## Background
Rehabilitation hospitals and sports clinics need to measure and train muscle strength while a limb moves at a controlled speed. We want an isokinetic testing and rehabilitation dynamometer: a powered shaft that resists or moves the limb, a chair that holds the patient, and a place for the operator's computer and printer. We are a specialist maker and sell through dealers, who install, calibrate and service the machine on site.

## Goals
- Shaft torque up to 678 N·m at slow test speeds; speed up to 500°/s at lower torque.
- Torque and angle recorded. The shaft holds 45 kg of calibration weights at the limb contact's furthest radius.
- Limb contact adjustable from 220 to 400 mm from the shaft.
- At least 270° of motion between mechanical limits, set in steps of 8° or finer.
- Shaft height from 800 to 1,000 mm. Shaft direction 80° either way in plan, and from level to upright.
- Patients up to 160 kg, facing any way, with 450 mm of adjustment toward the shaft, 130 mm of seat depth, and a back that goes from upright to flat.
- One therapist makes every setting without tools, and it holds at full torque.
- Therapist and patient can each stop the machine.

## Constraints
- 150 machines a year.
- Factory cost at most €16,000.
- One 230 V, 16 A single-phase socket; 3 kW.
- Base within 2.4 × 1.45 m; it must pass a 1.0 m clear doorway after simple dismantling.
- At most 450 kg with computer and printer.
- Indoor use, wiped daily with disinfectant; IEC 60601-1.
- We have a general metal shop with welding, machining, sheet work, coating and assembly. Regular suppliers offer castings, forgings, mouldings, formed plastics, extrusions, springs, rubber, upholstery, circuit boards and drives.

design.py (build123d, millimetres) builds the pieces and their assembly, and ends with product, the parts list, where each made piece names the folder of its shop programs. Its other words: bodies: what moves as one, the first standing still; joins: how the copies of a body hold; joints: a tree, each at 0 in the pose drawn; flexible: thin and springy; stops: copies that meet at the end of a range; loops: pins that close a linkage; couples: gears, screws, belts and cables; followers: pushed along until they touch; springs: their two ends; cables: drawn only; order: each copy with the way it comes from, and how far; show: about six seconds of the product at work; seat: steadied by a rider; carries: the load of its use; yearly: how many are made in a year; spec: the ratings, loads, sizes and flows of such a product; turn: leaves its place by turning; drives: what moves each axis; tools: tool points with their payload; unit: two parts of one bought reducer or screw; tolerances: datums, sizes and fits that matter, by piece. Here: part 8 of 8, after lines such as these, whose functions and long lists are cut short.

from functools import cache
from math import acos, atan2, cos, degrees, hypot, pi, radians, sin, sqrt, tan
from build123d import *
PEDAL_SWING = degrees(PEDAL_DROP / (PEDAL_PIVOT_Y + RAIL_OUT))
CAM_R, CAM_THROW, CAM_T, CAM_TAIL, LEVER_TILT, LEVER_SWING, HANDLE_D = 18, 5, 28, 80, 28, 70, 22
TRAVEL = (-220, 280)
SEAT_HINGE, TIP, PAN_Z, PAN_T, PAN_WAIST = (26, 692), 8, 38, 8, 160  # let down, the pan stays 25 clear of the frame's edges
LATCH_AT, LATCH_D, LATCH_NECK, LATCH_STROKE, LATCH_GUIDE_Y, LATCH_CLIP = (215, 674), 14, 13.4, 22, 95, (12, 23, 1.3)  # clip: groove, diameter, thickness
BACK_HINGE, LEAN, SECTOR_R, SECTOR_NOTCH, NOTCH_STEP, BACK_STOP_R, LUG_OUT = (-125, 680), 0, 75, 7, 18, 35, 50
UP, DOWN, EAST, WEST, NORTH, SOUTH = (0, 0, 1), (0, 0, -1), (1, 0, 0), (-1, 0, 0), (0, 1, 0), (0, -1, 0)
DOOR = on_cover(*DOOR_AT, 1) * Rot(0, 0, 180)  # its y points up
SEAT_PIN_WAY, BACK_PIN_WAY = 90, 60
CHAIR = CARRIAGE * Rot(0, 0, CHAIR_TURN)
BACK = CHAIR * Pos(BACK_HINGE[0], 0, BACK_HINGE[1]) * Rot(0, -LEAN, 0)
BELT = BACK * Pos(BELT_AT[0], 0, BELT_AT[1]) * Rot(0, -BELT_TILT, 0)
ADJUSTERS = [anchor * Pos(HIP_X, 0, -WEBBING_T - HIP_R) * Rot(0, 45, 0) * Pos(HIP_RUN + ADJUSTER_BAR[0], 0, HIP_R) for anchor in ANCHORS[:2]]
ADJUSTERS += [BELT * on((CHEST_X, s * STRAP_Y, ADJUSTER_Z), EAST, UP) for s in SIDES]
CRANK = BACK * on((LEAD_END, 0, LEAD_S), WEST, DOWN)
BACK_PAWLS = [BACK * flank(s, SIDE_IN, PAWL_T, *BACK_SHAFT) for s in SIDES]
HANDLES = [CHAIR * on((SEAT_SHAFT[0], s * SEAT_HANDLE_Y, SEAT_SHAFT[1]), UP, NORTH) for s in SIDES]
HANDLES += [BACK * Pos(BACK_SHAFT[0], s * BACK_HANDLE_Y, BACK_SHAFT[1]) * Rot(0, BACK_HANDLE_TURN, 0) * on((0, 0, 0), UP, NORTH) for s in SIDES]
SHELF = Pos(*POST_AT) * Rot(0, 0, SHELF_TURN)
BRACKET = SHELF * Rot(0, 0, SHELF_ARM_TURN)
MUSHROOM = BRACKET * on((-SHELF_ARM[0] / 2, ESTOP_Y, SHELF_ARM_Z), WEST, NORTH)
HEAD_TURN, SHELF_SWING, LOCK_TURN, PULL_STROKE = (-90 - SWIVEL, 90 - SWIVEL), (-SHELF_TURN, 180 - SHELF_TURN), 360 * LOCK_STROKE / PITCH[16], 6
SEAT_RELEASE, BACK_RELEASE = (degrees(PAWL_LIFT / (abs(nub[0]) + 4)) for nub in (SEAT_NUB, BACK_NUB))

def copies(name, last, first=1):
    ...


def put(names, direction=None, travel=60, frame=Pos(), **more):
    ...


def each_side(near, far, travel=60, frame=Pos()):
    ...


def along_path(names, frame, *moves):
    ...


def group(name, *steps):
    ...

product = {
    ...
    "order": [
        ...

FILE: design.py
        group("back", put("Upright-1"), put(["Back lug-1", "Lower cross bar-1", "Upper cross bar-1", "Nut plate-1"], NORTH, 60, BACK), put("Back lug-2", NORTH, 60, BACK), put("Upright-2", NORTH, 60, BACK), put("Back lever-1", WEST, 80, BACK),
              *each_side("Side rail-1", "Side rail-2", 60, BACK), put(copies("Upright cap", 2), DOWN, 30, BACK), put(copies("Upright cap", 4, 3), UP, 60, BACK), *each_side("Recline scale-1", "Recline scale-2", 60, BACK),
              *[put(f"@guide {i}", UP, 60, BACK) for i in range(5, 9)], put(copies("Back guide bolt", 8), DOWN, 40, BACK), put("@carrier", EAST, 220, BACK), put(copies("Rod stop washer", 4), WEST, 60, BACK), put(copies("Rod stop screw", 4), WEST, 60, BACK),
              put(["Lead screw-1", "Lead nut-1"], WEST, 80, BACK), put(copies("Lead nut screw", 4), WEST, 60, BACK), put("Lead screw washer-1", EAST, 60, BACK), put("Lead screw nut-1", EAST, 60, BACK), put("Crank-1", WEST, 60, BACK), put("Crank screw-1", WEST, 60, CRANK),
              put("@back cushion", EAST, 60, BACK), put("@headrest", EAST, 100, BACK), put(copies("Back screw", 8), WEST, 60, BACK)),
        put("@back", UP, 200, BACK), put(copies("Back pivot washer", 2), DOWN, 100), *each_side(["Back pivot-1", "Recline pin-1"], ["Back pivot-2", "Recline pin-2"], 60, BACK), *each_side("Back pivot nut-2", "Back pivot nut-1", 20, BACK),
        along_path("Strut pin-2", CHAIR, (0, -40, 0), (-160, 0, 0)), along_path("Strut nut-2", CHAIR, (0, 20, 0), (-160, 0, 0)),
        along_path("Back pawl-1", BACK, (0, 30, 0), (-200, 0, 0)), along_path("Back pawl-2", BACK, (0, -30, 0), (-200, 0, 0)), put("Back shaft-1", NORTH, 480, BACK), put(copies("Back pawl pin", 2), WEST, 100, BACK_PAWLS[0] * Rot(0, 0, BACK_PIN_WAY)),
        put(copies("Pawl spring", 3, 2), WEST, 80, BACK), along_path(copies("Pawl stop screw", 3, 2), BACK, (0, 0, 40), (-300, 0, 0)), *each_side("Lock handle-3", "Lock handle-4", 40, BACK), put(copies("Handle pin", 4, 3), SOUTH, 22, HANDLES[2]),
        put(copies("Strap washer", 2), WEST, 60, BACK), put(copies("Belt anchor", 4, 3), WEST, 60, BACK), put(copies("Strap screw", 2), WEST, 60, BACK),
        *each_side("Belt anchor-1", "Belt anchor-2", 60, BELT), *each_side("Belt screw-1", "Belt screw-2", 60, BELT), put("Buckle-1", EAST, 60, BELT),
        *[put([f"Strap adjuster-{i}", f"Adjuster cam-{i}"], UP, 60, place) for i, place in enumerate(ADJUSTERS, 1)],
        *[put(copies(name, 2), in_place="threaded") for name in ("Shoulder strap", "Hip strap", "Lap belt", "Chest strap")],
        # Computer stand
        group("shelf", put("Shelf arm-1"), put("Shelf pivot-1", DOWN), put("Shelf stop pin-1", NORTH, 40, SHELF), put("Shelf-1", UP), put("Lead grommet-1", DOWN, 20), put("Stop nut-1", SOUTH, 70, BRACKET), put("Emergency stop-1", UP, 60, MUSHROOM),
              *each_side("Shelf arm cap-1", "Shelf arm cap-2", 20, BRACKET)),
        put("@shelf", UP, 140), put("Star knob-1", NORTH), put("Patient switch-1", DOWN), put(["Computer-1", "Screen bezel-1", "Screen-1"], UP), put(["Keyboard-1", "Mouse-1"], UP), put("Printer-1", UP, 40),

        # The leads are drawn in and landed through the doorway, which is shut last
        put("Cabinet door-1", UP, 30, DOOR), put(copies("Door washer", 6), UP, 30, DOOR), put(copies("Door screw", 6), UP, 30, DOOR), put("Mains plug-1", UP),
    ],
    "show": [
        {"move": {"shaft": 75}, "seconds": 0.7},
        {"move": {"shaft": -10}, "seconds": 0.7},
        {"move": {"shaft": 0, "kickboard": PEDAL_SWING, "near column lever": LEVER_SWING, "left chair lever": LEVER_SWING, "tilt lock screw": LOCK_TURN, "recline lock": BACK_RELEASE, "seat lock": SEAT_RELEASE, "seat latch": LATCH_STROKE}, "seconds": 0.4},
        {"move": {"chair travel": TRAVEL[1]}, "seconds": 0.6},
        {"move": {"chair swivel": 45, "recline": 3 * NOTCH_STEP, "seat slide": -64, "seat tip": -TIP, "crank": 3600, "lift.slide": 100, "lift.turn": 35, "tilt.turn": 30}, "seconds": 1.2},
        {"move": {"chair swivel": 0, "recline": 0, "seat slide": 0, "seat tip": 0, "crank": 0, "lift.slide": 0, "lift.turn": 0, "tilt.turn": 0}, "seconds": 1.1},
        {"move": {"chair travel": 0}, "seconds": 0.6},
        {"move": {"shaft": 75, "kickboard": 0, "near column lever": 0, "left chair lever": 0, "tilt lock screw": 0, "recline lock": 0, "seat lock": 0, "seat latch": 0}, "seconds": 0.7},
        {"move": {"shaft": 0}, "seconds": 0.6},
    ],
}
